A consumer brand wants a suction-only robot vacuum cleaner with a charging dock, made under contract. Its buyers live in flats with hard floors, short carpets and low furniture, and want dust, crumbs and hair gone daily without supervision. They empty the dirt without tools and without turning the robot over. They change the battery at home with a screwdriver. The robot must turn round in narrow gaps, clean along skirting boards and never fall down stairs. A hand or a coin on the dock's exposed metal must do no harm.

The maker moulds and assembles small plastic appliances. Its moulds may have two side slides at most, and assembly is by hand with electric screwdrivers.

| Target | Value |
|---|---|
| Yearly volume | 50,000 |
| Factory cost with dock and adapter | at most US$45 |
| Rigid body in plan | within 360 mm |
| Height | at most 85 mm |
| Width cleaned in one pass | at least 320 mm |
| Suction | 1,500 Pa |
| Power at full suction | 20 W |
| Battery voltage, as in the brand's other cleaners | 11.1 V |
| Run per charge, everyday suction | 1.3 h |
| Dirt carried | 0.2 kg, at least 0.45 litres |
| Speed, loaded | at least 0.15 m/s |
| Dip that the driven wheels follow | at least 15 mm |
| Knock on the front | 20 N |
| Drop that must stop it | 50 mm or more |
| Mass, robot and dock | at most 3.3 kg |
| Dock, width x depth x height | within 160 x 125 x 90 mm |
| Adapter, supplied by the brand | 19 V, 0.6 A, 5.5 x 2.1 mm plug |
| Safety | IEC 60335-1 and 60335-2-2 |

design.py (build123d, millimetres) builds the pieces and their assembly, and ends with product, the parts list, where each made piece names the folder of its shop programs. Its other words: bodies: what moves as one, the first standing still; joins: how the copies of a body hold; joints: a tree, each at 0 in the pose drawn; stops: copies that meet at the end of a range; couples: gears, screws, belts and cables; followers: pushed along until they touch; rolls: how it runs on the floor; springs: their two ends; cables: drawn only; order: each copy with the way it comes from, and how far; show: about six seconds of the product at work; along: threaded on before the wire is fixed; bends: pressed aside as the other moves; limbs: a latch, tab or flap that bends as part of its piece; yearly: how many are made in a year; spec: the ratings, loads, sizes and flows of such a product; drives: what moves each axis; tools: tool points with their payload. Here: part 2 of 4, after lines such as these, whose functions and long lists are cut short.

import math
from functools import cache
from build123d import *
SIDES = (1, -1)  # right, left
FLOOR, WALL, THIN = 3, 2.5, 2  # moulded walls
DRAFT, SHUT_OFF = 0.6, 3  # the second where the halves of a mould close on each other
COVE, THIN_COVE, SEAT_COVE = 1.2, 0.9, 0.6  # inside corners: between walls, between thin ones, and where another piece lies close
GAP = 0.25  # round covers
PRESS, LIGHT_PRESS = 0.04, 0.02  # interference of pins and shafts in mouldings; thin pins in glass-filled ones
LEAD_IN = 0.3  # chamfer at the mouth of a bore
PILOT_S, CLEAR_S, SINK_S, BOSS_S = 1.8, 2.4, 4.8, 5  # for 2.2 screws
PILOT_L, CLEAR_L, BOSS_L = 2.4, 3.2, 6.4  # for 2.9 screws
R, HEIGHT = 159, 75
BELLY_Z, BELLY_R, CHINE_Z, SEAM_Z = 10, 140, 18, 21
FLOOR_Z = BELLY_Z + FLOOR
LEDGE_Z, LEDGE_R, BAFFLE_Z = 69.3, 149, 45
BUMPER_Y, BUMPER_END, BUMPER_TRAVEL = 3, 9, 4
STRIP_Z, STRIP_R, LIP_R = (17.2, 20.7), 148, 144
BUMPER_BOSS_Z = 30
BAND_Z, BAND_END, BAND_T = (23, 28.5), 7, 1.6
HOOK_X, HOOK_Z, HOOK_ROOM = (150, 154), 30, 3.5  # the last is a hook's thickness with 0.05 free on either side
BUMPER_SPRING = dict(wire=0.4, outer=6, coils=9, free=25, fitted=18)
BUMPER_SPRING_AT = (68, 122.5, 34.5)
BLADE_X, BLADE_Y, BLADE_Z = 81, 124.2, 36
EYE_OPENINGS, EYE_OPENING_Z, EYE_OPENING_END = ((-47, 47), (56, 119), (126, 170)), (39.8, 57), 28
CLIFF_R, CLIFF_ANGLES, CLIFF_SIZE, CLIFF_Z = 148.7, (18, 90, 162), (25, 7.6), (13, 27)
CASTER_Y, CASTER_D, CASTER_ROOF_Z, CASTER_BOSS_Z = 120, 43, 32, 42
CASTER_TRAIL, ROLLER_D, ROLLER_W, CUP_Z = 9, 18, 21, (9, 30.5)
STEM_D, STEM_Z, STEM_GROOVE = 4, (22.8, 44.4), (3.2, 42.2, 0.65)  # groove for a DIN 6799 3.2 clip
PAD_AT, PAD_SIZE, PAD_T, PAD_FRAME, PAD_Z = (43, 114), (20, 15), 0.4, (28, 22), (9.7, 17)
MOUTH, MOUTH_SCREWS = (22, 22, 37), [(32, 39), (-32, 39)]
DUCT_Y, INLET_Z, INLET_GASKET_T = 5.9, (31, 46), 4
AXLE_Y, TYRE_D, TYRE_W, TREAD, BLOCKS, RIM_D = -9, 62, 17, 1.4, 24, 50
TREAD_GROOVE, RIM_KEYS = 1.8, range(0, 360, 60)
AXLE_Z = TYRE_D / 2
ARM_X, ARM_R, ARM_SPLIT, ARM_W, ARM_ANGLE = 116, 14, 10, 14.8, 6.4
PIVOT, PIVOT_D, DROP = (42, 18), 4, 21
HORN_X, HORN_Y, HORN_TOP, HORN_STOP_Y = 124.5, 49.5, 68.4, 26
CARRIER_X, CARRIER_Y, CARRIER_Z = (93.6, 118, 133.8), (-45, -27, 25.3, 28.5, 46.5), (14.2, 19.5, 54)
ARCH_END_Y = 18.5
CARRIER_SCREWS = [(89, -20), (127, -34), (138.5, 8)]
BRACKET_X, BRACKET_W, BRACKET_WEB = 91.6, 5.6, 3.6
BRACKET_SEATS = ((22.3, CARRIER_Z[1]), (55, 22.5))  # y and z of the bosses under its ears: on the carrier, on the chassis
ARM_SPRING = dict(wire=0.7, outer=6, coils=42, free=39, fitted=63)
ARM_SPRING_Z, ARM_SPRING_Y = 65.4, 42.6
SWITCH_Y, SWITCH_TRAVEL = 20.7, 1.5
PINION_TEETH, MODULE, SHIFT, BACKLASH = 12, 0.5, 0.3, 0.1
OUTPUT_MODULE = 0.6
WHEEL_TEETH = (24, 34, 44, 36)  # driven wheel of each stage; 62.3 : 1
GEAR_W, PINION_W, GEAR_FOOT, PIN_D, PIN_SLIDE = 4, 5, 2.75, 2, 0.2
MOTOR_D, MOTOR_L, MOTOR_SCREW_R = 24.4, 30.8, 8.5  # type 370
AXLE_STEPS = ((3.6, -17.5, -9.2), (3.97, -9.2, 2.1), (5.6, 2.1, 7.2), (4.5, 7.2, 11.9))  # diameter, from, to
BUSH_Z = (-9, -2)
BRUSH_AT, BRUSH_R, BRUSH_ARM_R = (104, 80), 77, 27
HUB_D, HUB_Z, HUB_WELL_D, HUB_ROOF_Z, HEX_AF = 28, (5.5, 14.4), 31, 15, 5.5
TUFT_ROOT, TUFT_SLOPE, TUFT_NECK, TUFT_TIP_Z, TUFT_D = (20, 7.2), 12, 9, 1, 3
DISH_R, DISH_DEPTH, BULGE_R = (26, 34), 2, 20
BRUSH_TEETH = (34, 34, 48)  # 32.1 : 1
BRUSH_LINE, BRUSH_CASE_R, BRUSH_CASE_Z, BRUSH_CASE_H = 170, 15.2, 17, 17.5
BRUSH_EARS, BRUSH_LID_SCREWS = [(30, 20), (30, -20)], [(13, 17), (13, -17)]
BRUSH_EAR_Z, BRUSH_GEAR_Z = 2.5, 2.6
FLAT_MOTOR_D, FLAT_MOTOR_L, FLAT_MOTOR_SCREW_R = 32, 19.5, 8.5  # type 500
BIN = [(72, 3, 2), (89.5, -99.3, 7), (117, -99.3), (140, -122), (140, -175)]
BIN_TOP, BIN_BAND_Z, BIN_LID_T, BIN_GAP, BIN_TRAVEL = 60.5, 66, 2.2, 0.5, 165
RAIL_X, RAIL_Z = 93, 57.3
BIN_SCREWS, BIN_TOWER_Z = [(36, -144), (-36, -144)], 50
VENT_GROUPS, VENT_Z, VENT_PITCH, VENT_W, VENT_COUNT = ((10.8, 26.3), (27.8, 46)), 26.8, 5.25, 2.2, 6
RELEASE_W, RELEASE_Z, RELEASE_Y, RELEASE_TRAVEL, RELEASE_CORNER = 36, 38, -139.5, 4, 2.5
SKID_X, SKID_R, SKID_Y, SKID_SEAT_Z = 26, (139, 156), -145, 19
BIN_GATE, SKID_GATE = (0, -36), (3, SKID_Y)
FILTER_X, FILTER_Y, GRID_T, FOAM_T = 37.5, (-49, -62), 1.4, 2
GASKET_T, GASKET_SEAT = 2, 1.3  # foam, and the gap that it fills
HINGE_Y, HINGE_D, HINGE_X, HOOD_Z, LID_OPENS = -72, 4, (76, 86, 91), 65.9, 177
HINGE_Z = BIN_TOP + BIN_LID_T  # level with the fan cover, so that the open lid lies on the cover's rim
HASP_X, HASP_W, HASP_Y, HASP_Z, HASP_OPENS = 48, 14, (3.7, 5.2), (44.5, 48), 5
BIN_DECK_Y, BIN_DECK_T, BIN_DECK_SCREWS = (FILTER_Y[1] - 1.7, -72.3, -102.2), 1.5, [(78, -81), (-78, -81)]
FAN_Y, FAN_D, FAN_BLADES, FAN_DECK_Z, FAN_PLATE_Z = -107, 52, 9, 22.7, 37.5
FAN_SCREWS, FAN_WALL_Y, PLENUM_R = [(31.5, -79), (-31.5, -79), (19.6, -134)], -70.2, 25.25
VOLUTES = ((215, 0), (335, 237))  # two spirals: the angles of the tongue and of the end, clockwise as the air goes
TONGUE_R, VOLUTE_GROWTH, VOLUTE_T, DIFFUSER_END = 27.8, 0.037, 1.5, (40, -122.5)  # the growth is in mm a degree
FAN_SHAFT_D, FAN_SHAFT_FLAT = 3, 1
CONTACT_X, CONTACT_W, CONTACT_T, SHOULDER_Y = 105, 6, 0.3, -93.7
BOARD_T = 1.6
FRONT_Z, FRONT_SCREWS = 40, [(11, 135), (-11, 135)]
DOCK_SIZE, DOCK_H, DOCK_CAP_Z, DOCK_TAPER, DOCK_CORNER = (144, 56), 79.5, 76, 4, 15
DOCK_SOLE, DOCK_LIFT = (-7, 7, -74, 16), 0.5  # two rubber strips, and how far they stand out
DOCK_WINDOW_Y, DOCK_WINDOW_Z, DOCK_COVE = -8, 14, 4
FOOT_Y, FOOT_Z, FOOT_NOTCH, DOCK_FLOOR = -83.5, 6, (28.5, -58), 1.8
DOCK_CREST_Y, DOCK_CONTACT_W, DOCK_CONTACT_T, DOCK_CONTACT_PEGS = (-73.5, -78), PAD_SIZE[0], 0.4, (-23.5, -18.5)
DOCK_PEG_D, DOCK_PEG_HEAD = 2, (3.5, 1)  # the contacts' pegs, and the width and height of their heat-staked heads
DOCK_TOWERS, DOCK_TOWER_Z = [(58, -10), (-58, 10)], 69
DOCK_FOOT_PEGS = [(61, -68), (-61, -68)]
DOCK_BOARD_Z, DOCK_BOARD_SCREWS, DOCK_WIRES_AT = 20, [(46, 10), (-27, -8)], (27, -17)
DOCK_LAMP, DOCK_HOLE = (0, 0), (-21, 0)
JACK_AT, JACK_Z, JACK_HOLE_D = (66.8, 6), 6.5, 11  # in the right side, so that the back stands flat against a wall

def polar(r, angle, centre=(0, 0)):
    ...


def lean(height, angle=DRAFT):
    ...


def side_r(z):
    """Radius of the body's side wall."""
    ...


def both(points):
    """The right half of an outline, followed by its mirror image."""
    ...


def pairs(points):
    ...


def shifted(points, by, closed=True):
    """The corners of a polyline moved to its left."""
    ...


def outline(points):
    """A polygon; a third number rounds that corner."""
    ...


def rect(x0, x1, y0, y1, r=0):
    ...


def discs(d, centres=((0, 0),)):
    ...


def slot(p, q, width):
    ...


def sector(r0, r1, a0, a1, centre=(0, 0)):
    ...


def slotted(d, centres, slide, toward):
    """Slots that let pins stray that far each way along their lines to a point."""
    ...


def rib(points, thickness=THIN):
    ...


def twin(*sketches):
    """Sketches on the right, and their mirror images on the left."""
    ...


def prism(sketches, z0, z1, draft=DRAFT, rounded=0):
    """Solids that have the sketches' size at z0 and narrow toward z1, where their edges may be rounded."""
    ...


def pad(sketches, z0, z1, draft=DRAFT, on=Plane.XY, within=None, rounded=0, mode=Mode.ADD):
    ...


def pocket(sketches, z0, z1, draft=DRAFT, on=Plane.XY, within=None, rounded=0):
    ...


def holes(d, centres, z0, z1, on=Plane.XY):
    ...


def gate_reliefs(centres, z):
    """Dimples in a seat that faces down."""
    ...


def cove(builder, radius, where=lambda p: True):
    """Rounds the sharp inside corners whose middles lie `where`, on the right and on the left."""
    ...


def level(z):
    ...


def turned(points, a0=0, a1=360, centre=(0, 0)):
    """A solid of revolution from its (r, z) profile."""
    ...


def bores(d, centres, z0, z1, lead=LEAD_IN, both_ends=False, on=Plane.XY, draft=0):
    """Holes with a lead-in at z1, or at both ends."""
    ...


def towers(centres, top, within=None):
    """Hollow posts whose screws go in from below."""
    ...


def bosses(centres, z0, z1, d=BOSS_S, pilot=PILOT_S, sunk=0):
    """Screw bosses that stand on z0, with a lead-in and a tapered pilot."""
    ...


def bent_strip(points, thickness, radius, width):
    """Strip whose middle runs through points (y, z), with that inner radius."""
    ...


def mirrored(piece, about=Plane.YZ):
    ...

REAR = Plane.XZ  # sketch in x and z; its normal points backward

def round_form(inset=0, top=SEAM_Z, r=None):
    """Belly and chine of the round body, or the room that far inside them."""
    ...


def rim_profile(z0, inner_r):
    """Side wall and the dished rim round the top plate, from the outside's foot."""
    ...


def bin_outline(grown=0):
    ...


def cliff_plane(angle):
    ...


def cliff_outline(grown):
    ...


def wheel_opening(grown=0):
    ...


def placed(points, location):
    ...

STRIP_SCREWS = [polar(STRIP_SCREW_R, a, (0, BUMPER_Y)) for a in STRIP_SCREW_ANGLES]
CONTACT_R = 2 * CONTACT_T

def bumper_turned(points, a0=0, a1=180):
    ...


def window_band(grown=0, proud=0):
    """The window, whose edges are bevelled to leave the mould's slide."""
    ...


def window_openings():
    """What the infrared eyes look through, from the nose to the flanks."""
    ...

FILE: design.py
def make_bumper():
    foot, (spring_x, spring_y, spring_z) = STRIP_Z[1], BUMPER_SPRING_AT
    profile = [*rim_profile(foot, LIP_R + 0.1), (LIP_R, LEDGE_Z + 0.6), (side_r(LEDGE_Z) - WALL, LEDGE_Z, 0.4), (side_r(foot) - WALL, foot)]
    inside = bumper_turned([(100, BUMPER_BOSS_Z), (R - 1.5, BUMPER_BOSS_Z), (R - 1.5, FRONT_Z), (100, FRONT_Z)])
    grip = BUMPER_SPRING["outer"] / 2 - BUMPER_SPRING["wire"]
    with BuildPart() as bumper:
        pad(rect(-170, 170, BUMPER_END, 170), foot, HEIGHT, within=bumper_turned(profile))
        pad(discs(BOSS_S - 0.2, STRIP_SCREWS), BUMPER_BOSS_Z, foot)
        bores(PILOT_S + 2 * lean(3), STRIP_SCREWS, BUMPER_BOSS_Z - 0.8, foot, draft=DRAFT)
        for s in SIDES:  # ribbed seats, whose spigots grip the springs' end coils and carry them into the chassis
            seat = Plane((s * spring_x, spring_y + BUMPER_SPRING["fitted"], spring_z), x_dir=(1, 0, 0), z_dir=(0, -1, 0))
            spigot = seat.location * turned([(0, -8), (3.5, -8), (3.4, 0), (grip, 0), (grip - 0.9, 8), (0, 8)])
            pad(rect(-4, 4, -0.75, 0.75) + rect(-0.75, 0.75, -4, 4), -7, 7, on=seat, within=spigot & inside)
        pad(twin(rect(BLADE_X - THIN / 2, BLADE_X + THIN / 2, foot, BLADE_Z)), -142, -BLADE_Y, on=REAR, within=inside)  # blades for the light barriers
        add(window_band(0.1, 2), mode=Mode.SUBTRACT)
        pocket(window_openings(), -170, -EYE_OPENING_END, on=REAR)
    return bumper.part


def make_bumper_window():
    with BuildPart() as window:
        add(window_band())
    return window.part


def make_bumper_band():
    z0, z1 = BAND_Z
    with BuildPart() as band:
        add(bumper_turned([(side_r(z0), z0), (side_r(z0) + BAND_T, z0 + 0.2, 0.6), (side_r(z1) + BAND_T, z1 - 0.2, 0.6), (side_r(z1), z1)], BAND_END, 180 - BAND_END))
    return band.part


def make_bumper_strip():
    z0, z1 = STRIP_Z
    with BuildPart() as strip:
        pad(rect(-170, 170, BUMPER_END, 170), z1, z0 - 1, within=bumper_turned([(STRIP_R, z1), (STRIP_R + 0.1, z0, 0.5), (R - 0.1, z0, 1), (R, z1)]))
        for angle in CLIFF_ANGLES:  # room to ride past the cliff sensors and the brush wells
            sweep = cliff_plane(angle).location * cliff_outline(2.1)
            pocket([Pos(0, BUMPER_TRAVEL * k / 2) * sweep for k in range(3)], z1, z0 - 1, -DRAFT)
        pocket(twin(slot(BRUSH_AT, (BRUSH_AT[0], BRUSH_AT[1] + BUMPER_TRAVEL), 2 * BULGE_R + 0.8)), z1, z0 - 1, -DRAFT)
        pad(twin(rect(*HOOK_X, BUMPER_END + 0.05, BUMPER_END + HOOK_ROOM - 0.05)), z1, HOOK_Z)
        holes(SINK_S - 0.2, STRIP_SCREWS, z0, z0 + 1.9)
        holes(CLEAR_S, STRIP_SCREWS, z0, z1)
    return strip.part


# Caster

def make_caster_cup():
    r, (z0, z1), half = CASTER_D / 2, CUP_Z, ROLLER_W / 2 + 0.4
    y0, y1, roof = -CASTER_TRAIL - 9.8, -CASTER_TRAIL + 9.8, ROLLER_D + 1
    form = turned([(0, z0), (r - lean(z1 - z0), z0, 5), (r, z1), (0, z1)])
    bay = [(half, y1, 3), (half, y0 + 2.4), (4.5, y0)]
    with BuildPart() as cup:
        add(form)
        add(turned([(0, z0 + THIN), (r - THIN - lean(z1 - z0), z0 + THIN, 3), (r - THIN, z1), (0, z1)]), mode=Mode.SUBTRACT)
        pad(outline(shifted(both(bay), THIN)), z0, roof + THIN, within=form)
        pad(twin(rect(half, half + 4.4, -CASTER_TRAIL - 3.4, -CASTER_TRAIL + 3.4)), z0 + 0.5, z0 + 4)
        pad(twin(rect(half, half + 4.4, -CASTER_TRAIL - 3.4, -CASTER_TRAIL + 3.4)), z0 + 0.5, z0 - 2.2)
        pad(discs(8.8), z0 + 1, z1)
        pocket(outline(both(bay)), z0 - 3, roof)
        cove(cup, THIN_COVE, lambda p: p.Z > z0 + THIN + 1 and p.X < half and p.Y < 1)
        holes(3, [(-CASTER_TRAIL, ROLLER_D / 2)], -half - 3.3, half + 3.3, Plane.YZ)
        pocket(rect(-half - 3.3, half + 3.3, -CASTER_TRAIL - 1.3, -CASTER_TRAIL + 1.3), 0, ROLLER_D / 2, 0)  # the pin snaps through these throats
        bores(STEM_D - PRESS, [(0, 0)], STEM_Z[0], z1)
    return cup.part


def make_caster_roller():
    r, half = ROLLER_D / 2, ROLLER_W / 2
    with BuildPart() as roller:
        with BuildSketch(Plane.XZ):
            with BuildLine():
                ThreePointArc((6.4, -half), (r, 0), (6.4, half))
                Polyline((6.4, half), (1.7, half), (1.6, 4), (1.6, -4), (1.7, -half), (6.4, -half))
            make_face()
        revolve(axis=Axis.Z)
        for s in SIDES:
            pocket(discs(10.4) - discs(6), s * half, s * 1)
    return roller.part


def make_caster_stem():
    (z0, z1), (groove, at, width), r = STEM_Z, STEM_GROOVE, STEM_D / 2
    with BuildPart() as stem:
        add(turned([(0, z0), (r - 0.3, z0), (r, z0 + 0.3), (r, at), (groove / 2, at), (groove / 2, at + width), (r, at + width), (r, z1 - 0.3), (r - 0.3, z1), (0, z1)]))
    return stem.part


# Gears

def teeth(count, module=MODULE):
    """Involute outline; pinions are shifted out and have a tooth on +x, wheels are shifted in and have a gap there."""
    shift, first, addendum = (SHIFT, 0, 0.9) if count == PINION_TEETH else (-SHIFT, 180 / count, 1)
    pressure = math.radians(20)
    pitch = module * count / 2
    base, tip, root = pitch * math.cos(pressure), pitch + module * (addendum + shift), pitch - module * (1.25 - shift)
    start = max(base, root)

    def half(r):
        roll = math.acos(min(base / r, 1))
        return math.degrees((math.pi / 2 + 2 * shift * math.tan(pressure) - BACKLASH / 2 / module) / count + math.tan(pressure) - pressure - math.tan(roll) + roll)

    edges = []
    for a in (first + 360 * k / count for k in range(count)):
        for s in SIDES:
            edges.append(Edge.make_three_point_arc(*[polar(r, a + s * half(r)) for r in (start, 0.6 * start + 0.4 * tip, tip)]))
            if start > root:
                edges.append(Edge.make_line(polar(root, a + s * half(start)), polar(start, a + s * half(start))))
        edges.append(Edge.make_line(polar(tip, a - half(tip)), polar(tip, a + half(tip))))
        edges.append(Edge.make_line(polar(root, a + half(start)), polar(root, a + 360 / count - half(start))))
    return Face(Wire(edges))


def centres(count, module=MODULE):
    return module * (count + PINION_TEETH) / 2


def compound_gear(count, pinion_module=MODULE):
    with BuildPart() as gear:
        pad(teeth(count), 0, GEAR_W, 0)
        pad(teeth(PINION_TEETH, pinion_module), GEAR_W, GEAR_W + PINION_W, 0)
        pocket(discs(MODULE * count - 4.4) - discs(4.6), 0, 1.8)
        bores(PIN_D + 0.2, [(0, 0)], 0, GEAR_W + PINION_W, both_ends=True)
    return gear.part


def make_first_gear():
    return compound_gear(WHEEL_TEETH[0])


def make_second_gear():
    return compound_gear(WHEEL_TEETH[1])


def make_third_gear():
    return compound_gear(WHEEL_TEETH[2], OUTPUT_MODULE)


def make_motor_pinion():
    """Pressed on with a flat ram, which stops on the shaft's end."""
    with BuildPart() as pinion:
        pad(teeth(PINION_TEETH), 0, GEAR_W + 0.4, 0)
        bores(PIN_D - PRESS, [(0, 0)], 0, GEAR_W + 0.4, both_ends=True)
    return pinion.part


def make_output_gear():
    d, z0, z1 = AXLE_STEPS[3]
    with BuildPart() as gear:
        pad(teeth(WHEEL_TEETH[3], OUTPUT_MODULE), 0, z1 - z0, 0)
        for z, depth in ((0, 1.3), (z1 - z0, -1.3)):
            pocket(discs(16.4) - discs(8.6), z, z + depth)
        bores(d - 2 * PRESS, [(0, 0)], 0, z1 - z0, both_ends=True)
    return gear.part


# Wheel module. The arm's pieces are built round the axle: x forward, y up, z outward from the case's face

THIRD_AT = centres(WHEEL_TEETH[3], OUTPUT_MODULE)
SECOND_AT = THIRD_AT + centres(WHEEL_TEETH[2])
FIRST_AT = SECOND_AT + centres(WHEEL_TEETH[1])
MOTOR_AT = FIRST_AT + centres(WHEEL_TEETH[0])
GEAR_PINS = [polar(r, ARM_ANGLE) for r in (FIRST_AT, SECOND_AT, THIRD_AT)]
ARM_MOTOR = polar(MOTOR_AT, ARM_ANGLE)
ARM_PIVOT = (PIVOT[0] - AXLE_Y, PIVOT[1] - AXLE_Z)
ARM_MOTOR_SCREWS = [polar(MOTOR_SCREW_R, ARM_ANGLE + s * 90, ARM_MOTOR) for s in SIDES]
ARM_SCREWS = placed([(4, 16), (32, -16), (MOTOR_AT + 16, 0)], Rot(0, 0, ARM_ANGLE))


def arm_outline(r):
    return slot((0, 0), ARM_MOTOR, 2 * r)


def horn_back(z):
    """The horn's rear edge, which stands upright when the wheel hangs."""
    return PIVOT[0] - (PIVOT[0] - HORN_STOP_Y) / math.cos(math.radians(DROP)) + lean(z - PIVOT[1], DROP)


def hook_notch(at, angle):
    """A spring's hook drops through the throat, which leans away from the pull."""
    return discs(1.8, [at]) + slot(at, polar(6, angle, at), 1.1)


@cache
def make_right_gear_case():
    horn = [(horn_back(46), 46), (horn_back(HORN_TOP), HORN_TOP, 1), (HORN_Y, HORN_TOP, 3.4), (HORN_Y, 42)]
    sleeve = (BRACKET_X + BRACKET_W / 2 + 0.3 - ARM_X, CARRIER_X[2] - THIN - 0.5 - ARM_X)
    with BuildPart() as case:
        pad(arm_outline(ARM_R), ARM_SPLIT, 0)
        pad(outline([(y - AXLE_Y, z - AXLE_Z, *r) for y, z, *r in horn]), ARM_SPLIT, ARM_SPLIT - 3, 0)
        pad(outline([(36, -9), (ARM_PIVOT[0] - 1, ARM_PIVOT[1] - 3), (ARM_PIVOT[0] + 3, ARM_PIVOT[1]), (57, -5)]), ARM_SPLIT, ARM_SPLIT - 2.5, 0)
        pad(rib([ARM_PIVOT, polar(ARM_R - 1, -84, ARM_MOTOR)], 3), ARM_SPLIT, 0)
        for end in sleeve:
            pad(discs(8.2, [ARM_PIVOT]), ARM_SPLIT, end)
        pad(discs(BOSS_S, ARM_SCREWS), ARM_SPLIT, ARM_SPLIT - 6.5)
        pad(discs(12), 0, BUSH_Z[0])
        pocket(arm_outline(ARM_R - 1.8), ARM_SPLIT, THIN, rounded=SEAT_COVE)
        pocket(arm_outline(ARM_R - 0.9), ARM_SPLIT, ARM_SPLIT - 1, 0)  # rebate for the lid's lip
        pad(discs(4.4, GEAR_PINS), THIN, GEAR_FOOT - 0.15, 0)
        pad(discs(4, GEAR_PINS[1:]), 0, -0.5, 0)  # floors under the pins; the motor's face stops the first
        bores(PIN_D - LIGHT_PRESS, GEAR_PINS, 0, GEAR_FOOT - 0.15)
        holes(5, [(0, 0)], BUSH_Z[0], THIN)
        for shoulder, mouth in ((BUSH_Z[0] + 4, BUSH_Z[0]), (BUSH_Z[1], THIN)):
            bores(8 - PRESS, [(0, 0)], shoulder, mouth)
        bores(6.6, [ARM_MOTOR], THIN, 0)
        holes(CLEAR_L, ARM_MOTOR_SCREWS, 0, THIN)
        bores(PILOT_S, ARM_SCREWS, ARM_SPLIT - 6.5, ARM_SPLIT)
        bores(PIVOT_D + 0.2, [ARM_PIVOT], *sleeve, 2 * LEAD_IN, both_ends=True)
        pocket(hook_notch((horn_back(ARM_SPRING_Z) + 2.6 - AXLE_Y, ARM_SPRING_Z - AXLE_Z), 65), 0, ARM_SPLIT, 0)
    return case.part


def make_left_gear_case():
    return mirrored(make_right_gear_case(), Plane.XY)


@cache
def make_gear_case_lid():
    inner, boss_z, pin_top = ARM_W - 2.2, GEAR_FOOT + GEAR_W + PINION_W + 0.15, 14.05
    with BuildPart() as lid:
        pad(arm_outline(ARM_R), ARM_SPLIT, ARM_W)
        fillet(lid.edges().group_by(Axis.Z)[-1], 1)
        pad(discs(BOSS_S, ARM_SCREWS), ARM_SPLIT, ARM_SPLIT + THIN)
        pad(arm_outline(ARM_R - 1), ARM_SPLIT, ARM_SPLIT - 0.9, 0)
        pocket(arm_outline(ARM_R - 1.9), ARM_SPLIT - 0.9, inner)
        pocket(discs(SINK_S - 0.2, ARM_SCREWS), ARM_W, ARM_SPLIT + THIN)
        pad(discs(4.4, GEAR_PINS), inner, boss_z, 0)
        pad(discs(3, [ARM_MOTOR]), inner, GEAR_FOOT + GEAR_W + 0.8)  # keeps the pinion in mesh, should it creep
        bores(PIN_D + 0.05, GEAR_PINS[2:], pin_top, boss_z, 0.5)  # the most loaded pin places the lid
        pocket(slotted(PIN_D + 0.05, GEAR_PINS[:2], PIN_SLIDE, GEAR_PINS[2]), boss_z, pin_top, 0)  # the others lie in slots along the train, whose flanks take the teeth's push
        pocket(slotted(PIN_D + 1.05, GEAR_PINS[:2], PIN_SLIDE, GEAR_PINS[2]), boss_z, boss_z + 0.5, 45)
        holes(CLEAR_S, ARM_SCREWS, ARM_SPLIT, ARM_W)
    return lid.part


def make_right_gear_lid():
    return make_gear_case_lid()


def make_left_gear_lid():
    return mirrored(make_gear_case_lid(), Plane.XY)


def make_wheel_axle():
    (d0, z0, _), (d1, _, z1) = AXLE_STEPS[0], AXLE_STEPS[-1]
    steps = [(d / 2, z) for d, *ends in AXLE_STEPS for z in ends]
    with BuildPart() as axle:
        add(turned([(0, z0), (d0 / 2 - 0.3, z0), (d0 / 2, z0 + 0.3), *steps[1:-1], (d1 / 2, z1 - 0.3), (d1 / 2 - 0.3, z1), (0, z1)]))
    return axle.part


TYRE_Z = (-TYRE_W - 1, -1)


def make_wheel_hub():
    (z0, z1), r, (d, end, shoulder) = TYRE_Z, RIM_D / 2, AXLE_STEPS[0]
    with BuildPart() as hub:
        add(turned([(0, z0 - 1), (r + 1.2, z0 - 1), (r + 1.2, z0), (r, z0), (r - lean(TYRE_W), z1 - 0.5), (r - 0.7, z1), (r - 1.9, z1), (r - 2.1, z0 + 1.2, 1), (0, z0 + 1.2)]))
        pad(discs(8.4), z0 + 1, shoulder)
        pad([rib([polar(3.5, a), polar(r - 1.5, a)], 1.4) for a in range(0, 360, 60)], z0 + 1, shoulder - 1)
        pad([rib([polar(r - 1, a), polar(r + 1.1, a)]) for a in RIM_KEYS], z0, z1 - 0.6)  # keys that drive the tyre
        bores(d - PRESS, [(0, 0)], end - 0.3, shoulder)  # the axle's knurl bites into this
    return hub.part


def tread_rows():
    """Two staggered rows of blocks: their outlines, and the way from the tyre's middle to its side."""
    r, pitch = TYRE_D / 2, 360 / BLOCKS
    return [([sector(r - TREAD - 0.5, r, pitch * (k + first - 0.24), pitch * (k + first + 0.24)) for k in range(BLOCKS)], way) for first, way in ((0, -1), (0.5, 1))]


def make_tyre():
    (z0, z1), middle = TYRE_Z, sum(TYRE_Z) / 2
    with BuildPart() as tyre:
        pad(discs(TYRE_D - 2 * TREAD) - discs(RIM_D - 1), z0, z1, 0)  # stretched 2 % over the rim
        pocket([rib([polar(RIM_D / 2 - 2, a), polar(RIM_D / 2 + 1.2, a)]) for a in RIM_KEYS], z0, z1, 0)
        for blocks, way in tread_rows():
            pad(blocks, middle + way * TREAD_GROOVE / 2, middle + way * TYRE_W / 2, 0)
    return tyre.part


def behind(y):
    """All behind one of the carrier's open ends, which lean back from the parting."""
    return prism(rect(0, 200, -100, y), CARRIER_Z[1], 70, SHUT_OFF)[0]


def horn_tab():
    return rect(HORN_X - 5.5, HORN_X + 5.5, CARRIER_Y[4] - 3, HORN_Y + 3)


def carrier_room():
    """What the core of the carrier's mould forms."""
    (x0, x1, x2), (y0, y1, y2), roof = CARRIER_X, CARRIER_Y[:3], CARRIER_Z[2]
    arch = Plane.YZ.location * prism(slot((AXLE_Y, AXLE_Z), (AXLE_Y, -30), TYRE_D + 5), x0, x1, 0)[0]
    wheel = prism(rect(x0 + THIN, x1 - THIN, y0 + THIN + 0.6, y2 - THIN), BELLY_Z - 1, 70)[0] & arch
    wheel = wheel.fillet(THIN_COVE, wheel.edges().filter_by_position(Axis.Z, BELLY_Z, 70))
    return wheel + prism(rect(ARM_X - 3.6, x2 - THIN + 0.3, y1 + THIN, 62, 1.5), BELLY_Z - 1, roof - THIN, rounded=THIN_COVE)[0]


SPRING_POST_Y = ARM_SPRING_Y - ARM_SPRING["fitted"]
SWITCH_X = HORN_X + 1.5
PIVOT_SEAT_D = PIVOT_D + 0.1


def post_notch():
    return hook_notch((SPRING_POST_Y - 2.4, ARM_SPRING_Z), 115)


@cache
def make_right_carrier():
    (x0, x1, x2), (y0, y1, _, y3, y4), (nose, split, roof) = CARRIER_X, CARRIER_Y, CARRIER_Z
    arch = Plane.YZ.location * prism(slot((AXLE_Y, AXLE_Z), (AXLE_Y, -30), TYRE_D + 9.4), x0 - 1, x1 + 1, 0)[0]
    bracket_at = [(BRACKET_X, BRACKET_SEATS[0][0])]
    with BuildPart() as step:  # from the wheel's arch down to the arm's roof
        pad(rect(x0, x1, y0 + 0.35, y3), split, 70)
        pad(rect(ARM_X - 1, x2, y1, y3), split, roof)
        cove(step, THIN_COVE)
    with BuildPart() as carrier:
        pad(wheel_opening(), split, BELLY_Z)
        add(step.part & arch & behind(ARCH_END_Y))
        pad(rect(ARM_X - 1, x2, y1, y4 + 1), split, roof, within=behind(y4))
        pad(rect(x2 - THIN - 0.2, x2, y3 - 1, y4), split, nose)
        pad(discs(BOSS_L, bracket_at), split, BELLY_Z + THIN + 0.3)
        pad(horn_tab(), roof - THIN, roof, 0)
        pad([slot(p, q, 7) for p, q in zip(CARRIER_SCREWS, [(x0 + 1, -20), (127, y1 + 1), (x2 - 1, 8)])], split, split + WALL)
        cove(carrier, THIN_COVE, level(split + WALL))
        add(carrier_room(), mode=Mode.SUBTRACT)
        holes(CLEAR_L, CARRIER_SCREWS, split, split + WALL)
        bores(PILOT_L, bracket_at, BELLY_Z, split)
        pocket(rect(HORN_X - 2, HORN_X + 2, HORN_STOP_Y, HORN_Y), roof - THIN, roof, 0)  # its ends stop the arm's horn
        pad(discs(1.98, [(SWITCH_X + s * 3.25, SWITCH_Y) for s in SIDES]), roof, roof + 5, 0)
        post = Plane.YZ.location * prism(outline([(y1, roof - 1), (y1 + 1, HORN_TOP, 1.5), (SPRING_POST_Y, HORN_TOP, 1), (SPRING_POST_Y + 0.2, ARM_SPRING_Z - 4), (SPRING_POST_Y + 7, roof - 1)]), 120, 130, 0)[0]
        pad(rect(HORN_X - 1.5, HORN_X + 1.5, y1 + 0.5, 0), roof, HORN_TOP, within=post)
        pocket(post_notch(), 120, 130, 0, Plane.YZ)
        bores(PIVOT_SEAT_D, [PIVOT], x1, x2, on=Plane.YZ)
    return carrier.part


def make_left_carrier():
    return mirrored(make_right_carrier())


def make_pivot_bracket():
    """A beam, screwed down at both ends, that grips the pivot pin's inner end under the motor; the pin is pressed flush with its back."""
    ((y0, z0), (y1, z1)), nose, half = BRACKET_SEATS, CARRIER_Z[0], BRACKET_W / 2
    web = [(y0 + 3.6, nose + 2, 1), (y0 + 9, nose, 4), (y1 - 9, nose, 4), (y1 - 5, z0 - 1.5, 2), (y1 - 4, z1 + 1), (y1 - 7, z1 + 1), (PIVOT[0] + 2, z0 + 1.1, 2),
           (y0 + 7.5, z0 + 1.1, 3), (y0 + 5, z0 + 2), (y0 + 3.6, z0 + 2)]  # the motor swings through its hollow
    ears = [rect(y0 - 3.4, y0 + 5.4, z0, z0 + WALL, 0.5), rect(y1 - 7.4, y1 + 3.4, z1, z1 + WALL, 0.5)]
    with BuildPart() as bracket:
        pad(outline(web), -BRACKET_WEB / 2, BRACKET_WEB / 2, 0, Plane.YZ)
        pad([*ears, discs(8.2, [PIVOT])], -half, half, 0, Plane.YZ)
        for y, z in BRACKET_SEATS:
            holes(CLEAR_L, [(0, y)], z, z + WALL)
        bores(PIVOT_D - LIGHT_PRESS, [PIVOT], -half, half, 0.4, both_ends=True, on=Plane.YZ)
    return bracket.part


# Side brush drive, built round its output: x toward the motor, z up from the case's underside

BRUSH_LOW_AT = centres(BRUSH_TEETH[2])
BRUSH_HIGH_AT = BRUSH_LOW_AT + centres(BRUSH_TEETH[1])
BRUSH_MOTOR_AT = BRUSH_HIGH_AT + centres(BRUSH_TEETH[0])
BRUSH_PINS = [(BRUSH_LOW_AT, 0), (BRUSH_HIGH_AT, 0)]
BRUSH_MOTOR_SCREWS = [(BRUSH_MOTOR_AT, s * FLAT_MOTOR_SCREW_R) for s in SIDES]
BRUSH_SHAFT_D, BRUSH_STUB_D = 7, 3.5


def brush_case_outline(r):
    return slot((0, 0), (BRUSH_MOTOR_AT - 2, 0), 2 * r)


def make_brush_case():
    with BuildPart() as case:
        pad(brush_case_outline(BRUSH_CASE_R + 0.3), 0, BRUSH_CASE_H, 1)
        pad(discs(BOSS_S + 0.6, BRUSH_LID_SCREWS), 0, BRUSH_CASE_H, 1)
        pad([slot(p, (p[0], p[1] * 0.7), 7.4) for p in BRUSH_EARS], BRUSH_EAR_Z, BRUSH_EAR_Z + WALL)
        pad(discs(10.5), 0, HUB_ROOF_Z - BRUSH_CASE_Z, 0)  # spigot and bearing
        pocket(brush_case_outline(BRUSH_CASE_R - 1.6), BRUSH_CASE_H, 1.8, 1, rounded=THIN_COVE)
        pad([discs(10), discs(4.4, BRUSH_PINS[:1])], 1.8, BRUSH_GEAR_Z - 0.1, 0)
        pad(discs(4.4, BRUSH_PINS[1:]), 1.8, BRUSH_GEAR_Z + PINION_W - 0.1)
        pad(discs(3, [(BRUSH_MOTOR_AT, 0)]), 1.8, BRUSH_GEAR_Z + 2 * PINION_W - 0.7)  # keeps the pinion in mesh, should it creep
        cove(case, THIN_COVE, lambda p: level(BRUSH_EAR_Z + WALL)(p) or level(1.8)(p) and p.X > BRUSH_HIGH_AT - 3)
        bores(BRUSH_SHAFT_D + 0.2, [(0, 0)], -3, BRUSH_GEAR_Z - 0.1)
        for k, pin in enumerate(BRUSH_PINS):
            bores(PIN_D - LIGHT_PRESS, [pin], 0.6, BRUSH_GEAR_Z + k * PINION_W - 0.1)
        holes(CLEAR_L, BRUSH_EARS, 0, 10)
        bores(PILOT_S, BRUSH_LID_SCREWS, 0, BRUSH_CASE_H)
        pocket(discs(CLEAR_S, BRUSH_LID_SCREWS), 0, BRUSH_CASE_H - 7.8)
    return case.part

def make_brush_case_lid():
    z, low_top = BRUSH_CASE_H, BRUSH_GEAR_Z + GEAR_W + PINION_W
    with BuildPart() as lid:
        pad(brush_case_outline(BRUSH_CASE_R) + discs(BOSS_S + 0.6, BRUSH_LID_SCREWS), z, z + THIN, 0)
        pad(brush_case_outline(BRUSH_CASE_R - 1.7) - brush_case_outline(BRUSH_CASE_R - 2.8), z, z - 1.2, 0)
        pad(discs(4.4, BRUSH_PINS[:1]), z, low_top + 0.2)
        pad(discs(4.4, BRUSH_PINS[1:]), z, low_top + PINION_W + 0.2, 0)
        pad(discs(7), z, z - 5)
        bores(BRUSH_STUB_D + 0.2, [(0, 0)], z + 0.6, z - 5, 0.5)
        for k, pin in enumerate(BRUSH_PINS):
            bores(PIN_D + 0.05, [pin], z + 1.2, low_top + k * PINION_W + 0.2, 0.5)
        bores(6.6, [(BRUSH_MOTOR_AT, 0)], z, z + THIN)
        holes(CLEAR_S, BRUSH_LID_SCREWS + BRUSH_MOTOR_SCREWS, z, z + THIN)
    return lid.part


def hexagon(across_flats):
    return outline([polar(across_flats / math.sqrt(3), a) for a in range(0, 360, 60)])


def make_brush_gear():
    top, neck, tip = BRUSH_GEAR_Z + GEAR_W + 0.5, HUB_Z[1] - BRUSH_CASE_Z, HUB_Z[0] + 0.5 - BRUSH_CASE_Z
    with BuildPart() as gear:
        pad(teeth(BRUSH_TEETH[2]), BRUSH_GEAR_Z, top, 0)
        pocket(discs(19.6) - discs(7), top, top - 2.3)
        pad(discs(BRUSH_SHAFT_D), BRUSH_GEAR_Z, neck, 0)
        pad(hexagon(HEX_AF), neck, tip)
        pad(discs(5), top, BRUSH_CASE_H - 5.2)
        pad(discs(BRUSH_STUB_D), top, BRUSH_CASE_H, 0)
        chamfer(gear.edges().group_by(Axis.Z)[-1] + gear.edges().group_by(Axis.Z)[0], LEAD_IN)
        pocket(discs(3), tip, top + 3, 1)
    return gear.part


TUFT_PLACES = [Rot(0, 0, a) * Location((TUFT_ROOT[0], 0, TUFT_ROOT[1]), (0, TUFT_SLOPE, 0)) for a in (0, 120, 240)]


def make_brush_hub():
    (z0, z1), r = HUB_Z, HUB_D / 2
    with BuildPart() as hub:
        add(turned([(0, z0), (r - 0.1, z0, 1.5), (r, TUFT_ROOT[1] + lean(TUFT_ROOT[0] - r, TUFT_SLOPE)), (r - 0.1, z1), (r - 1.9, z1), (r - 2, z0 + 2.5), (0, z0 + 2.5)]))
        pad(discs(10.4), z0 + 2, z1)
        for place in TUFT_PLACES:
            arm = Plane(place * Plane.YZ.location)
            pad(discs(4.4), r - 1.6 - TUFT_ROOT[0], 0, 0, arm)
            pad(discs(5.2), -1.5, BRUSH_ARM_R - TUFT_ROOT[0], 0, arm)
            holes(TUFT_D, [(0, 0)], 0, 10, arm)
        pocket(hexagon(HEX_AF - 0.2), z1, z0)  # the soft hub stretches over the shaft
    return hub.part


# Bin

SEAT_Z = BIN_TOP - GASKET_SEAT  # the face that the lid seals on
PARTITION = [(FILTER_X + WALL / 2, FILTER_Y[0] + 2.8), (FILTER_X + WALL / 2, BIN[1][1] - WALL / 2), (92, BIN[1][1] - WALL / 2)]


def plenum_outline(width, end=FAN_WALL_Y):
    return slot((0, FAN_Y), (0, -30), 2 * PLENUM_R + width) - slot((0, FAN_Y), (0, -30), 2 * PLENUM_R - width) - rect(-40, 40, end, 20)


def skid_outline(grown=0):
    with BuildSketch() as sketch:
        add(sector(SKID_R[0] - grown, SKID_R[1] + grown, 250, 290))
        add(outline(both([(SKID_X - 2 + grown, -130), (SKID_X + 1 + grown, -160)])), mode=Mode.INTERSECT)
        fillet(sketch.vertices(), 4 + grown)
    return sketch.sketch


def vent_slots():
    spans = [[R * math.sin(math.radians(a)) for a in group] for group in VENT_GROUPS]
    return twin(*[slot((x0 + VENT_W / 2, z), (x1 - VENT_W / 2, z), VENT_W) for x0, x1 in spans for z in (VENT_Z + VENT_PITCH * k for k in range(VENT_COUNT))])


def vent_cores():
    """Each slot's steel, tapered from the outside."""
    wall = turned([(R - 3.5, SEAM_Z), (R + 2, SEAM_Z), (R + 2, BIN_TOP), (R - 3.5, BIN_TOP)], 200, 340)
    middles = [(s, math.sqrt(R ** 2 - s.bounding_box().center().X ** 2)) for s in vent_slots()]
    return [(REAR.location * prism(s, y + 15, y - 26)[0]) & wall for s, y in middles]


def bin_form():
    return round_form() + turned([(0, SEAM_Z), (R, SEAM_Z), (side_r(BIN_BAND_Z), BIN_BAND_Z), (0, BIN_BAND_Z)])


def bin_deck_outline(grown=0):
    return bin_outline(grown - 0.7) & rect(-91.5 - grown, 91.5 + grown, BIN_DECK_Y[2] - grown, BIN_DECK_Y[0] + grown)


def make_bin_deck():
    """Closes the suction side behind the lid, and completes the gasket's seat."""
    with BuildPart() as deck:
        pad(bin_deck_outline() - rect(-FILTER_X - 0.1, FILTER_X + 0.1, -120, BIN_DECK_Y[1]), SEAT_Z - BIN_DECK_T, SEAT_Z, 0)
        pad(discs(BOSS_S, BIN_DECK_SCREWS), SEAT_Z - BIN_DECK_T, SEAT_Z - 7)
        holes(PILOT_S, BIN_DECK_SCREWS, SEAT_Z - 5.7, SEAT_Z)  # blind, so that no air passes
    return deck.part


def bin_room_outline():
    (x, y, _), *rest = shifted(both(BIN), -WALL)[:len(BIN)]
    return outline(both([(x, y, COVE + 0.4), *rest]))


def make_bin_tub():
    inside, x, (y0, y1) = round_form(1.2, 70, 157.8), FILTER_X, FILTER_Y
    half, sill = RELEASE_W / 2, RELEASE_Z - RELEASE_TRAVEL
    with BuildPart() as tub:
        pad(bin_outline(), BELLY_Z, BIN_TOP, -DRAFT, within=bin_form())
        pad(rect(-RAIL_X, RAIL_X, BIN[1][1] - 1, -2, 3), BIN_TOP, RAIL_Z)  # rails
        cove(tub, SEAT_COVE, level(RAIL_Z))
        pocket(bin_room_outline(), BELLY_Z, 70, -DRAFT, within=round_form(FLOOR, 70, R - WALL))
        # wall between the dirt and the fan, with the filter's grooves; the fan's plenum; baffles that quieten the exhaust
        pad(twin(rib(PARTITION, WALL + 0.4)), BELLY_Z, BIN_TOP, within=inside)
        seat = rect(PLENUM_R - 1.25, x + 1, y1 - 1.25, y1 - 3.95) + rect(PLENUM_R - 1.25, PLENUM_R + 1.25, y1 - 1.25, FAN_WALL_Y + 0.1)
        pad(twin(seat), FLOOR_Z - 0.5, BIN_TOP)
        pad(plenum_outline(WALL, FAN_WALL_Y + 1), FLOOR_Z - 0.5, FAN_DECK_Z - GASKET_SEAT)
        pad(twin(slot((52, -124), (52, -113), THIN) + slot((52, -124), (85, -112.4), THIN)), FLOOR_Z - 0.5, 46)
        pad(twin(rect(half - 0.3, half + 2.2, -160, RELEASE_Y - 2.2)), BELLY_Z, BIN_TOP, within=inside)  # guides of the release
        towers(BIN_SCREWS, BIN_TOWER_Z, inside)
        cove(tub, COVE, lambda p: p.X < 88 and p.Z < 45 and (p.X > x + 2 or not y1 - 2 < p.Y < y0 + 3))
        cove(tub, SEAT_COVE, lambda p: p.X < x + 2 and y1 - 2 < p.Y < y0)
        pad(twin(rect(x - 3.5, x + 1, y0 + 0.1, y0 + 2.8)), FLOOR_Z - 0.5, BIN_TOP)
        barb = outline([(2, HASP_Z[1] + 0.1), (4.6, HASP_Z[1] + 0.1), (4.6, HASP_Z[1] + 0.8), (2, HASP_Z[1] + 6.8)])
        for s in SIDES:
            pad(barb, s * HASP_X - 3, s * HASP_X + 3, 0, Plane.YZ)
        bosses(FAN_SCREWS, FLOOR_Z, FAN_DECK_Z, BOSS_L, PILOT_L)
        # seats of the skid and of the release's spring
        pad(skid_outline(WALL), BELLY_Z, 25, within=inside - round_form(4, 70, 155))
        pad(discs(12.6, [(0, SKID_Y)]), BELLY_Z, SKID_SEAT_Z + WALL, within=inside)
        pad(discs(6, [(0, SKID_Y)]), SKID_SEAT_Z + 1, 28.5)
        pocket(skid_outline(GAP), BELLY_Z - 1, 25, within=round_form(-1, 30, 160) - round_form(1.5, 31, 157.5))
        pocket(discs(8.8, [(0, SKID_Y)]), BELLY_Z, SKID_SEAT_Z)
        holes(PILOT_L, [(0, SKID_Y)], SKID_SEAT_Z, 27.3)
        gate_reliefs([SKID_GATE], SKID_SEAT_Z)
        pocket(outline(both([(half + lean(BIN_TOP - sill), BIN_TOP), (half, sill, RELEASE_CORNER)])), 153, 165, 0, REAR)
        pocket(rect(-100, 100, HINGE_Y + 4, 10) + rect(0.2 - HINGE_X[1], HINGE_X[1] - 0.2, HINGE_Y, 10), SEAT_Z, BIN_TOP, 0)  # room for the lid's gasket
        pocket(bin_deck_outline(0.1), SEAT_Z - BIN_DECK_T, BIN_TOP, 0)
        pocket(twin(rect(CONTACT_X - CONTACT_W / 2 - 0.2, CONTACT_X + CONTACT_W / 2 + 0.2, -104, -96)), BIN_TOP - 1.2, BIN_TOP, 0)
        holes(2.4, [(68, -9.5), (-68, -15)], BELLY_Z, BELLY_Z + 1.2)
        pocket(discs(5.6, [BIN_GATE]) - discs(3.6, [BIN_GATE]), BELLY_Z, BELLY_Z + 0.4, 0)  # dimple round the gate
        pocket(rect(-MOUTH[0], MOUTH[0], *INLET_Z, 1), -6, 2, 1, REAR)
        add(vent_cores(), mode=Mode.SUBTRACT)
    return tub.part


def bin_top_outline(grown, y0, y1):
    return bin_outline(lean(BIN_TOP - BELLY_Z) + grown) & rect(-170, 170, y0, y1)


def hasp_windows():
    """They widen upward, through the lid's edge."""
    return prism(twin(rect(HASP_X - 3.3, HASP_X + 3.3, *HASP_Y)), HASP_Z[1], HINGE_Z, -SHUT_OFF)


def make_bin_lid():
    knuckle, _, end = HINGE_X
    x0, x1 = HASP_X - HASP_W / 2, HASP_X + HASP_W / 2
    with BuildPart() as lid:
        pad(bin_top_outline(0, HINGE_Y, 10), BIN_TOP, HINGE_Z, 0)
        for s in SIDES:
            pad(discs(HINGE_D, [(HINGE_Y, HINGE_Z)]), s * knuckle, s * end, 0, Plane.YZ)
        pad(bin_top_outline(-4.2, -46, 10) - bin_top_outline(-5.6, -47, 10), BIN_TOP, BIN_TOP - 2)
        pad(twin(rib([(20, -4), (20, -46)], 1.3)), BIN_TOP, BIN_TOP - 2)
        pad([*twin(rect(x0, x1, 2, HASP_Y[1])), rect(-HASP_W / 2, HASP_W / 2, 2, HASP_Y[1], 1)], BIN_TOP, HINGE_Z, 0)  # the middle one is a thumb tab, and carries the gate
        pad(twin(rect(x0, x1, *HASP_Y)), BIN_TOP, HASP_Z[0])  # hasps that snap over the tub's barbs
        add(hasp_windows(), mode=Mode.SUBTRACT)
    return lid.part


def make_lid_gasket():
    """A closed ring, with a patch that seals the filter's top and presses it down."""
    x, y0, back = FILTER_X, FILTER_Y[0], HINGE_Y + 0.5
    with BuildPart() as gasket:
        pad(bin_top_outline(0, back, 10) - bin_top_outline(-3.4, back + 4, 10) + rect(-x - 3, x + 3, back, y0), 0, GASKET_T, 0)
    return gasket.part


def hinge_bearing():
    return slot((HINGE_Y, HINGE_Z), (HINGE_Y, 50), HINGE_D + 0.3)


def hinge_hoods():
    """Over the lid's pivots."""
    return prism(twin(rect(HINGE_X[1], RAIL_X, HINGE_Y - 5, HINGE_Y + 3.8)), BIN_TOP, HOOD_Z, SHUT_OFF)


def make_fan_cover():
    top, edge, end = HINGE_Z, HINGE_Y - HINGE_D / 2 - 0.3, HINGE_X[2]
    with BuildPart() as cover:
        pad(bin_top_outline(0, -170, edge), BIN_TOP, BIN_BAND_Z, within=bin_form())
        pocket(discs(2 * (side_r(BIN_BAND_Z) - THIN)), BIN_BAND_Z, top)
        pad(twin(rect(80, RAIL_X, -101, edge - 1)), BIN_TOP, top)
        add(hinge_hoods())
        pocket(hinge_bearing(), -end - 0.3, end + 0.3, 0, Plane.YZ)
        pad(discs(SINK_S + 2.8, BIN_DECK_SCREWS), BIN_TOP, SEAT_Z)
        holes(SINK_S, BIN_DECK_SCREWS, SEAT_Z + BIN_DECK_T, top)
        holes(CLEAR_S, BIN_DECK_SCREWS, SEAT_Z, top)
        bosses(BIN_SCREWS, BIN_TOP, BIN_TOWER_Z, BOSS_L, PILOT_L, sunk=0.5)
        pad(rib([(-12, RELEASE_Y + 1.3), (12, RELEASE_Y + 1.3)]), BIN_TOP, 42)  # backs the release
        pad(twin(rib([(42, -104.5), (96, -104.5)], 1.4), rib([(44, -105), (44, -143)], 1.4)), BIN_TOP, BIN_TOP - 3)
        pocket(rect(-6.4, 6.4, -156, -151.4), BIN_TOP, top + 1, 0)
    return cover.part


def release_pocket():
    return REAR.location * prism(rect(-RELEASE_W / 2 + 2.3, RELEASE_W / 2 - 2.3, RELEASE_Z + 1.8, BIN_TOP - 1.8, 1.5), R + 1, -RELEASE_Y + 1.8, 1, THIN_COVE)[0]


def release_block():
    half = RELEASE_W / 2 - 0.5
    return prism(rect(-half, half, -165, RELEASE_Y), RELEASE_Z, BIN_TOP)[0] & turned([(0, 30), (side_r(30) - 0.3, 30), (side_r(70) - 0.3, 70), (0, 70)])


def make_bin_release():
    half = RELEASE_W / 2 - 0.5
    hook = Plane.YZ.location * prism(outline([(-160, BIN_TOP), (-160, 68.8), (-155.1, 68.8), (-151, 64.7), (-151, BIN_TOP)]), -7, 7, 0)[0]
    with BuildPart() as release:
        add(release_block())
        fillet(release.edges().filter_by(Axis.Y).group_by(Axis.Z)[0], RELEASE_CORNER)
        pad(rect(-half - 3, half + 3, RELEASE_Y - 2, RELEASE_Y), RELEASE_Z, BIN_TOP)  # wings that pull the bin out
        pad(rect(-6, 6, -155.7, -151.6), BIN_TOP, 70, within=hook)
        pad(discs(6.4, [(0, SKID_Y)]) - discs(3.6, [(0, SKID_Y)]), RELEASE_Z, RELEASE_Z - 3)
        add(release_pocket(), mode=Mode.SUBTRACT)
    return release.part


def make_skid_plate():
    with BuildPart() as skid:
        pad(skid_outline(), BELLY_Z, 25, within=round_form() - round_form(1.5, 31, 157.5))
        pad(discs(8.6, [(0, SKID_Y)]), BELLY_Z, SKID_SEAT_Z, within=round_form(0.7, 30, 158))
        pocket(discs(6.4, [(0, SKID_Y)]), BELLY_Z, SKID_SEAT_Z - THIN, 2)
        holes(CLEAR_L, [(0, SKID_Y)], BELLY_Z, SKID_SEAT_Z)
    return skid.part


def make_inlet_flap():
    with BuildPart() as flap:
        pad(rect(-MOUTH[0] - 3, MOUTH[0] + 3, INLET_Z[0] - INLET_Z[1] - 4, 7, 2), 0, 0.5, 0)
    return flap.part


FILTER_H, FILTER_T = SEAT_Z - FLOOR_Z - 0.1, FILTER_Y[0] - FILTER_Y[1]


def make_filter_frame():
    """Built lying on its dirty face. The foam lies in an open tray ahead of the grid and lifts out for rinsing; the paper is glued in behind."""
    x = FILTER_X - 0.3
    room = rect(-x + 1.8, x - 1.8, 1.8, FILTER_H - 1.8, 0.6)
    with BuildPart() as frame:
        pad(rect(-x, x, 0, FILTER_H, 1), 0, FILTER_T)
        pocket(room, 0, FOAM_T, 0)
        pocket(room, FILTER_T, FOAM_T + GRID_T)
        with GridLocations(16.8, 13.8, 4, 3):
            pocket(rect(-7.6, 7.6, FILTER_H / 2 - 6.1, FILTER_H / 2 + 6.1, 1), FOAM_T, FOAM_T + GRID_T, 0)
        pad(rect(-9, 9, FILTER_H - 1.8, FILTER_H), 0, -8)  # tab to lift it by
        wedge = outline([(1.5, 0.5), (1.5, 0), (FILTER_H - 1.5, -lean(FILTER_H - 1.5, 2 * DRAFT)), (FILTER_H - 1.5, 0.5)])
        for s in SIDES:  # these take up the grooves' draft, so that the gasket is squeezed evenly
            pad(wedge, s * (x - 1.7), s * (x - 0.2), 0, Plane.YZ)
    return frame.part


def make_filter_gasket():
    x, inner = FILTER_X - 0.2 - SEAT_COVE, FILTER_X - 3.6
    with BuildPart() as gasket:
        pad(rect(-x, x, SEAT_COVE - 0.1, FILTER_H, 1) - rect(-inner, inner, 3.1, FILTER_H - 3.1, 1), 0, GASKET_T, 0)
        pad(outline(both([(PLENUM_R - 0.6, 1), (PLENUM_R - 2.4, -0.8)])), 0, GASKET_T, 0)  # presses on the floor, where no seat backs the ring
    return gasket.part


def make_foam_filter():
    x = FILTER_X - 2.3
    with BuildPart() as foam:
        pad(rect(-x, x, 2, FILTER_H - 2, 1), 0, FOAM_T, 0)
    return foam.part


def volute_point(tongue, angle, out=0):
    return polar(TONGUE_R + VOLUTE_GROWTH * (tongue - angle) + out, angle, (0, FAN_Y))


def volute(tongue, end, diffuser=None, arcs=3):
    """The wall of a spiral that widens evenly from its tongue, and may run on to a diffuser's end."""
    step, ends = (tongue - end) / arcs, []
    with BuildSketch() as sketch:
        with BuildLine():
            for out in (0, VOLUTE_T):
                for k in range(arcs):
                    wall = ThreePointArc([volute_point(tongue, tongue - step * (k + part), out) for part in (0, 0.5, 1)])
                if diffuser:
                    wall = TangentArc(wall @ 1, (diffuser[0] + out, diffuser[1] + out / 2), tangent=wall % 1)
                ends.append(wall @ 1)
            Line(ends)
            Line(volute_point(tongue, tongue), volute_point(tongue, tongue, VOLUTE_T))
        make_face()
        if diffuser:
            fillet(sketch.vertices().sort_by(Axis.Y)[:4], 0.55)
    return sketch.sketch


def fan_outline(front):
    x, y = DIFFUSER_END
    return outline([(37, front, 3), (37, FAN_Y + 3.5), (x + 2.6, y + 1, 3), (x, y - 6, 3), (23, -139, 6), (-22, -139, 10), (-36, -118, 12), (-36, front, 3)])


def make_fan_housing():
    deck, tongue = FAN_DECK_Z + THIN, VOLUTES[0][0]
    web = outline([volute_point(tongue, 97, 1), volute_point(tongue, 76, 1), (8, FAN_WALL_Y - 1), (-4, FAN_WALL_Y - 1)])
    with BuildPart() as housing:
        pad(rect(-FAN_D, FAN_D, FAN_Y - FAN_D, FAN_WALL_Y), FAN_DECK_Z, deck)
        pad(rect(-PLENUM_R - 5, PLENUM_R + 5, FAN_WALL_Y - THIN, FAN_WALL_Y), FAN_DECK_Z, SEAT_Z - BIN_DECK_T - 0.1)  # parts the clean side from the exhaust
        for walls in [volute(*VOLUTES[0], DIFFUSER_END), web], [volute(*VOLUTES[1]), discs(6.6, FAN_SCREWS[:2])]:
            pad(walls, deck, FAN_PLATE_Z)
            cove(housing, SEAT_COVE, level(deck))
        pad(discs(6.6, FAN_SCREWS[2:]), deck, FAN_PLATE_Z)
        pad(fan_outline(FAN_WALL_Y), FAN_DECK_Z, BIN_TOP, mode=Mode.INTERSECT)
        pocket(discs(CLEAR_L, FAN_SCREWS), FAN_DECK_Z, FAN_PLATE_Z, -DRAFT)
        pocket(discs(FAN_D / 2, [(0, FAN_Y)]), deck, FAN_DECK_Z, -20)
    return housing.part


FAN_MOTOR_SCREWS = [(s * 8, FAN_Y) for s in SIDES]


def make_fan_plate():
    with BuildPart() as plate:
        pad(fan_outline(FAN_WALL_Y - 2.4), FAN_PLATE_Z, FAN_PLATE_Z + THIN)
        pad(sector(14.2, 15.6, 20, 340, (0, FAN_Y)), FAN_PLATE_Z + THIN, FAN_PLATE_Z + THIN + 3)
        holes(CLEAR_L, FAN_SCREWS, FAN_PLATE_Z, FAN_PLATE_Z + THIN)
        holes(2.7, FAN_MOTOR_SCREWS, FAN_PLATE_Z, FAN_PLATE_Z + THIN)
        holes(8.1, [(0, FAN_Y)], FAN_PLATE_Z, FAN_PLATE_Z + THIN)
    return plate.part


def make_impeller():
    """Backward-curved blades hang from a disc; it turns clockwise seen from above."""
    tips, back = FAN_DECK_Z + THIN + 0.6, FAN_PLATE_Z - 4.3
    with BuildPart() as impeller:
        pad(discs(FAN_D), back, back + 1.6, 0)
        blade = sector(17.4, 18.6, -42, 28, polar(14, 100)) & discs(FAN_D - 0.4)
        pad([Rot(0, 0, 360 * k / FAN_BLADES) * blade for k in range(FAN_BLADES)], back, tips)
        add(turned([(0, back), (4.5, back), (2.8, tips + 1.5), (0, tips + 1.5)]))
        pocket(discs(FAN_SHAFT_D + 0.03) - rect(-2, 2, FAN_SHAFT_FLAT + 0.02, 2), tips, back + 2, 0)
    return impeller.part


def make_fan_gasket():
    with BuildPart() as gasket:
        pad(plenum_outline(4), 0, GASKET_T, 0)
    return gasket.part


BIN_CLIP_PATH = [(-1.38, -9), (-1.42, 0.15), (1.42, 0.15), (1.38, -28)]
BAY_LEAF_PATH = [(1.2, -10), (1.2, 0.15), (-1.2, 0.15), (-1.12, -4), (-5.1, -22.6), (-3.2, -25.6)]


def make_bin_contact():
    with BuildPart() as contact:
        bent_strip(BIN_CLIP_PATH, CONTACT_T, CONTACT_R, CONTACT_W)
    return contact.part


def make_bay_contact():
    with BuildPart() as contact:
        bent_strip(BAY_LEAF_PATH, CONTACT_T, CONTACT_R, CONTACT_W)
    return contact.part


# Dock, built round the middle of its tower; its front looks along -y

def dock_outline(inset=0, z=0):
    x, y, by = DOCK_SIZE[0] / 2, DOCK_SIZE[1] / 2, inset + lean(z, DOCK_TAPER)
    return rect(-x + by, x - by, -y + by, y - by, DOCK_CORNER - by)


def dock_foot_outline(inset=0):
    x, y = DOCK_SIZE[0] / 2, DOCK_SIZE[1] / 2
    return outline(shifted(both([(x, y, DOCK_CORNER), (x, FOOT_Y, DOCK_CORNER), (FOOT_NOTCH[0], FOOT_Y, 3), (*FOOT_NOTCH, 8)]), -inset))


def dock_wall():
    return prism(dock_outline(), 0, DOCK_CAP_Z, DOCK_TAPER)[0] - prism(dock_outline(WALL), 0, DOCK_CAP_Z, DOCK_TAPER)[0]


def dock_cove():
    """The blend from the tower's front into the foot."""
    (x, y), foot, top = [size / 2 - DOCK_CORNER for size in DOCK_SIZE], DOCK_CORNER - lean(FOOT_Z, DOCK_TAPER), FOOT_Z + DOCK_COVE + 1
    profile = [(5, FOOT_Z - 1), (foot + DOCK_COVE + 1, FOOT_Z - 1), (foot + DOCK_COVE + 1, FOOT_Z), (foot, FOOT_Z, DOCK_COVE), (DOCK_CORNER - lean(top, DOCK_TAPER), top), (5, top)]
    front = Plane.YZ.location * prism(outline([(-y - r, *rest) for r, *rest in profile]), -x, x, 0)[0]
    return front + turned(profile, 270, 348, (x, -y)) + turned(profile, 192, 270, (-x, -y))


def dock_window_zone(grown=0):
    return Plane.YZ.location * prism(outline([(DOCK_WINDOW_Y + grown + 1, 90), (DOCK_WINDOW_Y + grown, DOCK_WINDOW_Z - grown, 6), (-40, DOCK_WINDOW_Z - grown), (-40, 90)]), -80, 80, 0)[0]


def jack_hole():
    """Wide enough for the plug's body."""
    return discs(JACK_HOLE_D, [(JACK_AT[1], DOCK_BOARD_Z + BOARD_T + JACK_Z)])


def make_dock_housing():
    x0, x1 = PAD_AT[0] - DOCK_CONTACT_W / 2, PAD_AT[0] + DOCK_CONTACT_W / 2
    with BuildPart() as housing:
        pad(dock_foot_outline(), 0, FOOT_Z, DOCK_TAPER)
        pad(dock_outline(0, FOOT_Z), FOOT_Z, DOCK_CAP_Z, DOCK_TAPER)
        pad(dock_foot_outline(), 0, DOCK_WINDOW_Z, DOCK_TAPER, within=dock_cove())
        pocket(dock_foot_outline(THIN), 0, FOOT_Z - THIN, DOCK_TAPER)
        pocket(dock_outline(WALL), 0, DOCK_CAP_Z, DOCK_TAPER)
        add(dock_window_zone(0.15), mode=Mode.SUBTRACT)
        pocket(twin(rect(x0 - 0.5, x1 + 0.5, FOOT_Y + 2.5, -48, 0.5)), FOOT_Z - THIN, FOOT_Z, 0)
        pad(discs(4.4, DOCK_FOOT_PEGS), FOOT_Z - THIN, DOCK_FLOOR)  # posts that stand on the base, with pegs that place it
        pad(discs(2.5, DOCK_FOOT_PEGS), DOCK_FLOOR, 0.3, 0)
        pad(twin(rect(x0, x1, -28.4, -26.6)), FOOT_Z - THIN, DOCK_FLOOR + DOCK_CONTACT_T)  # ribs that hold the contacts down on their pegs
        pocket(jack_hole(), JACK_AT[0] - 1, 80, 0, Plane.YZ)
    return housing.part


def make_dock_window():
    with BuildPart() as window:
        add(dock_wall() & dock_window_zone())
    return window.part


def make_dock_cap():
    z = DOCK_CAP_Z
    with BuildPart() as cap:
        pad(dock_outline(0, z), z, DOCK_H, DOCK_TAPER)
        fillet(cap.edges().group_by(Axis.Z)[-1], 1.2)
        pocket(dock_outline(3, z), DOCK_H, DOCK_H - 1, 60)
        pad(dock_outline(WALL + 0.1, z) - dock_outline(WALL + 1.5, z), z, z - 2.5)
        bosses(DOCK_TOWERS, z, DOCK_TOWER_Z, BOSS_L, PILOT_L, sunk=0.5)
        holes(4, [DOCK_LAMP], z, DOCK_H)
        holes(2.6, [DOCK_HOLE], z, DOCK_H)
    return cap.part


def make_dock_light_pipe():
    with BuildPart() as pipe:
        add(turned([(0, DOCK_H - 0.2), (1.95, DOCK_H - 0.2, 1.2), (1.95, DOCK_CAP_Z), (3, DOCK_CAP_Z), (3, DOCK_CAP_Z - 1.5), (2, DOCK_CAP_Z - 1.5), (1.5, DOCK_BOARD_Z + 9), (0, DOCK_BOARD_Z + 9)]))
    return pipe.part


DOCK_STAKES, DOCK_STAKE_Z = pairs([(PAD_AT[0], y) for y in DOCK_CONTACT_PEGS]), DOCK_FLOOR + DOCK_CONTACT_T


def make_dock_base():
    with BuildPart() as base:
        pad(dock_foot_outline(THIN + 0.2), 0, DOCK_FLOOR, DOCK_TAPER)
        towers(DOCK_TOWERS, DOCK_TOWER_Z)
        bosses(DOCK_BOARD_SCREWS, DOCK_FLOOR, DOCK_BOARD_Z)
        pocket(discs(2.6, DOCK_BOARD_SCREWS), 0, DOCK_BOARD_Z - 7)
        pad([rib([(x - math.copysign(2, x), y), (-math.copysign(26, x), y)], 1.6) for x, y in DOCK_BOARD_SCREWS], DOCK_FLOOR, DOCK_BOARD_Z - 3)
        cove(base, THIN_COVE, level(DOCK_FLOOR))
        pad(discs(DOCK_PEG_D, DOCK_STAKES), DOCK_FLOOR, DOCK_STAKE_Z, 0)
        pad(discs(DOCK_PEG_HEAD[0], DOCK_STAKES), DOCK_STAKE_Z, DOCK_STAKE_Z + DOCK_PEG_HEAD[1], 0)  # heads that clamp the contacts' tails
        holes(2.7, DOCK_FOOT_PEGS, 0, DOCK_FLOOR)
        pocket(twin(Pos(PAD_AT[0], 0) * dock_sole_outline(0.3)), 0, DOCK_LIFT, 0)
    return base.part
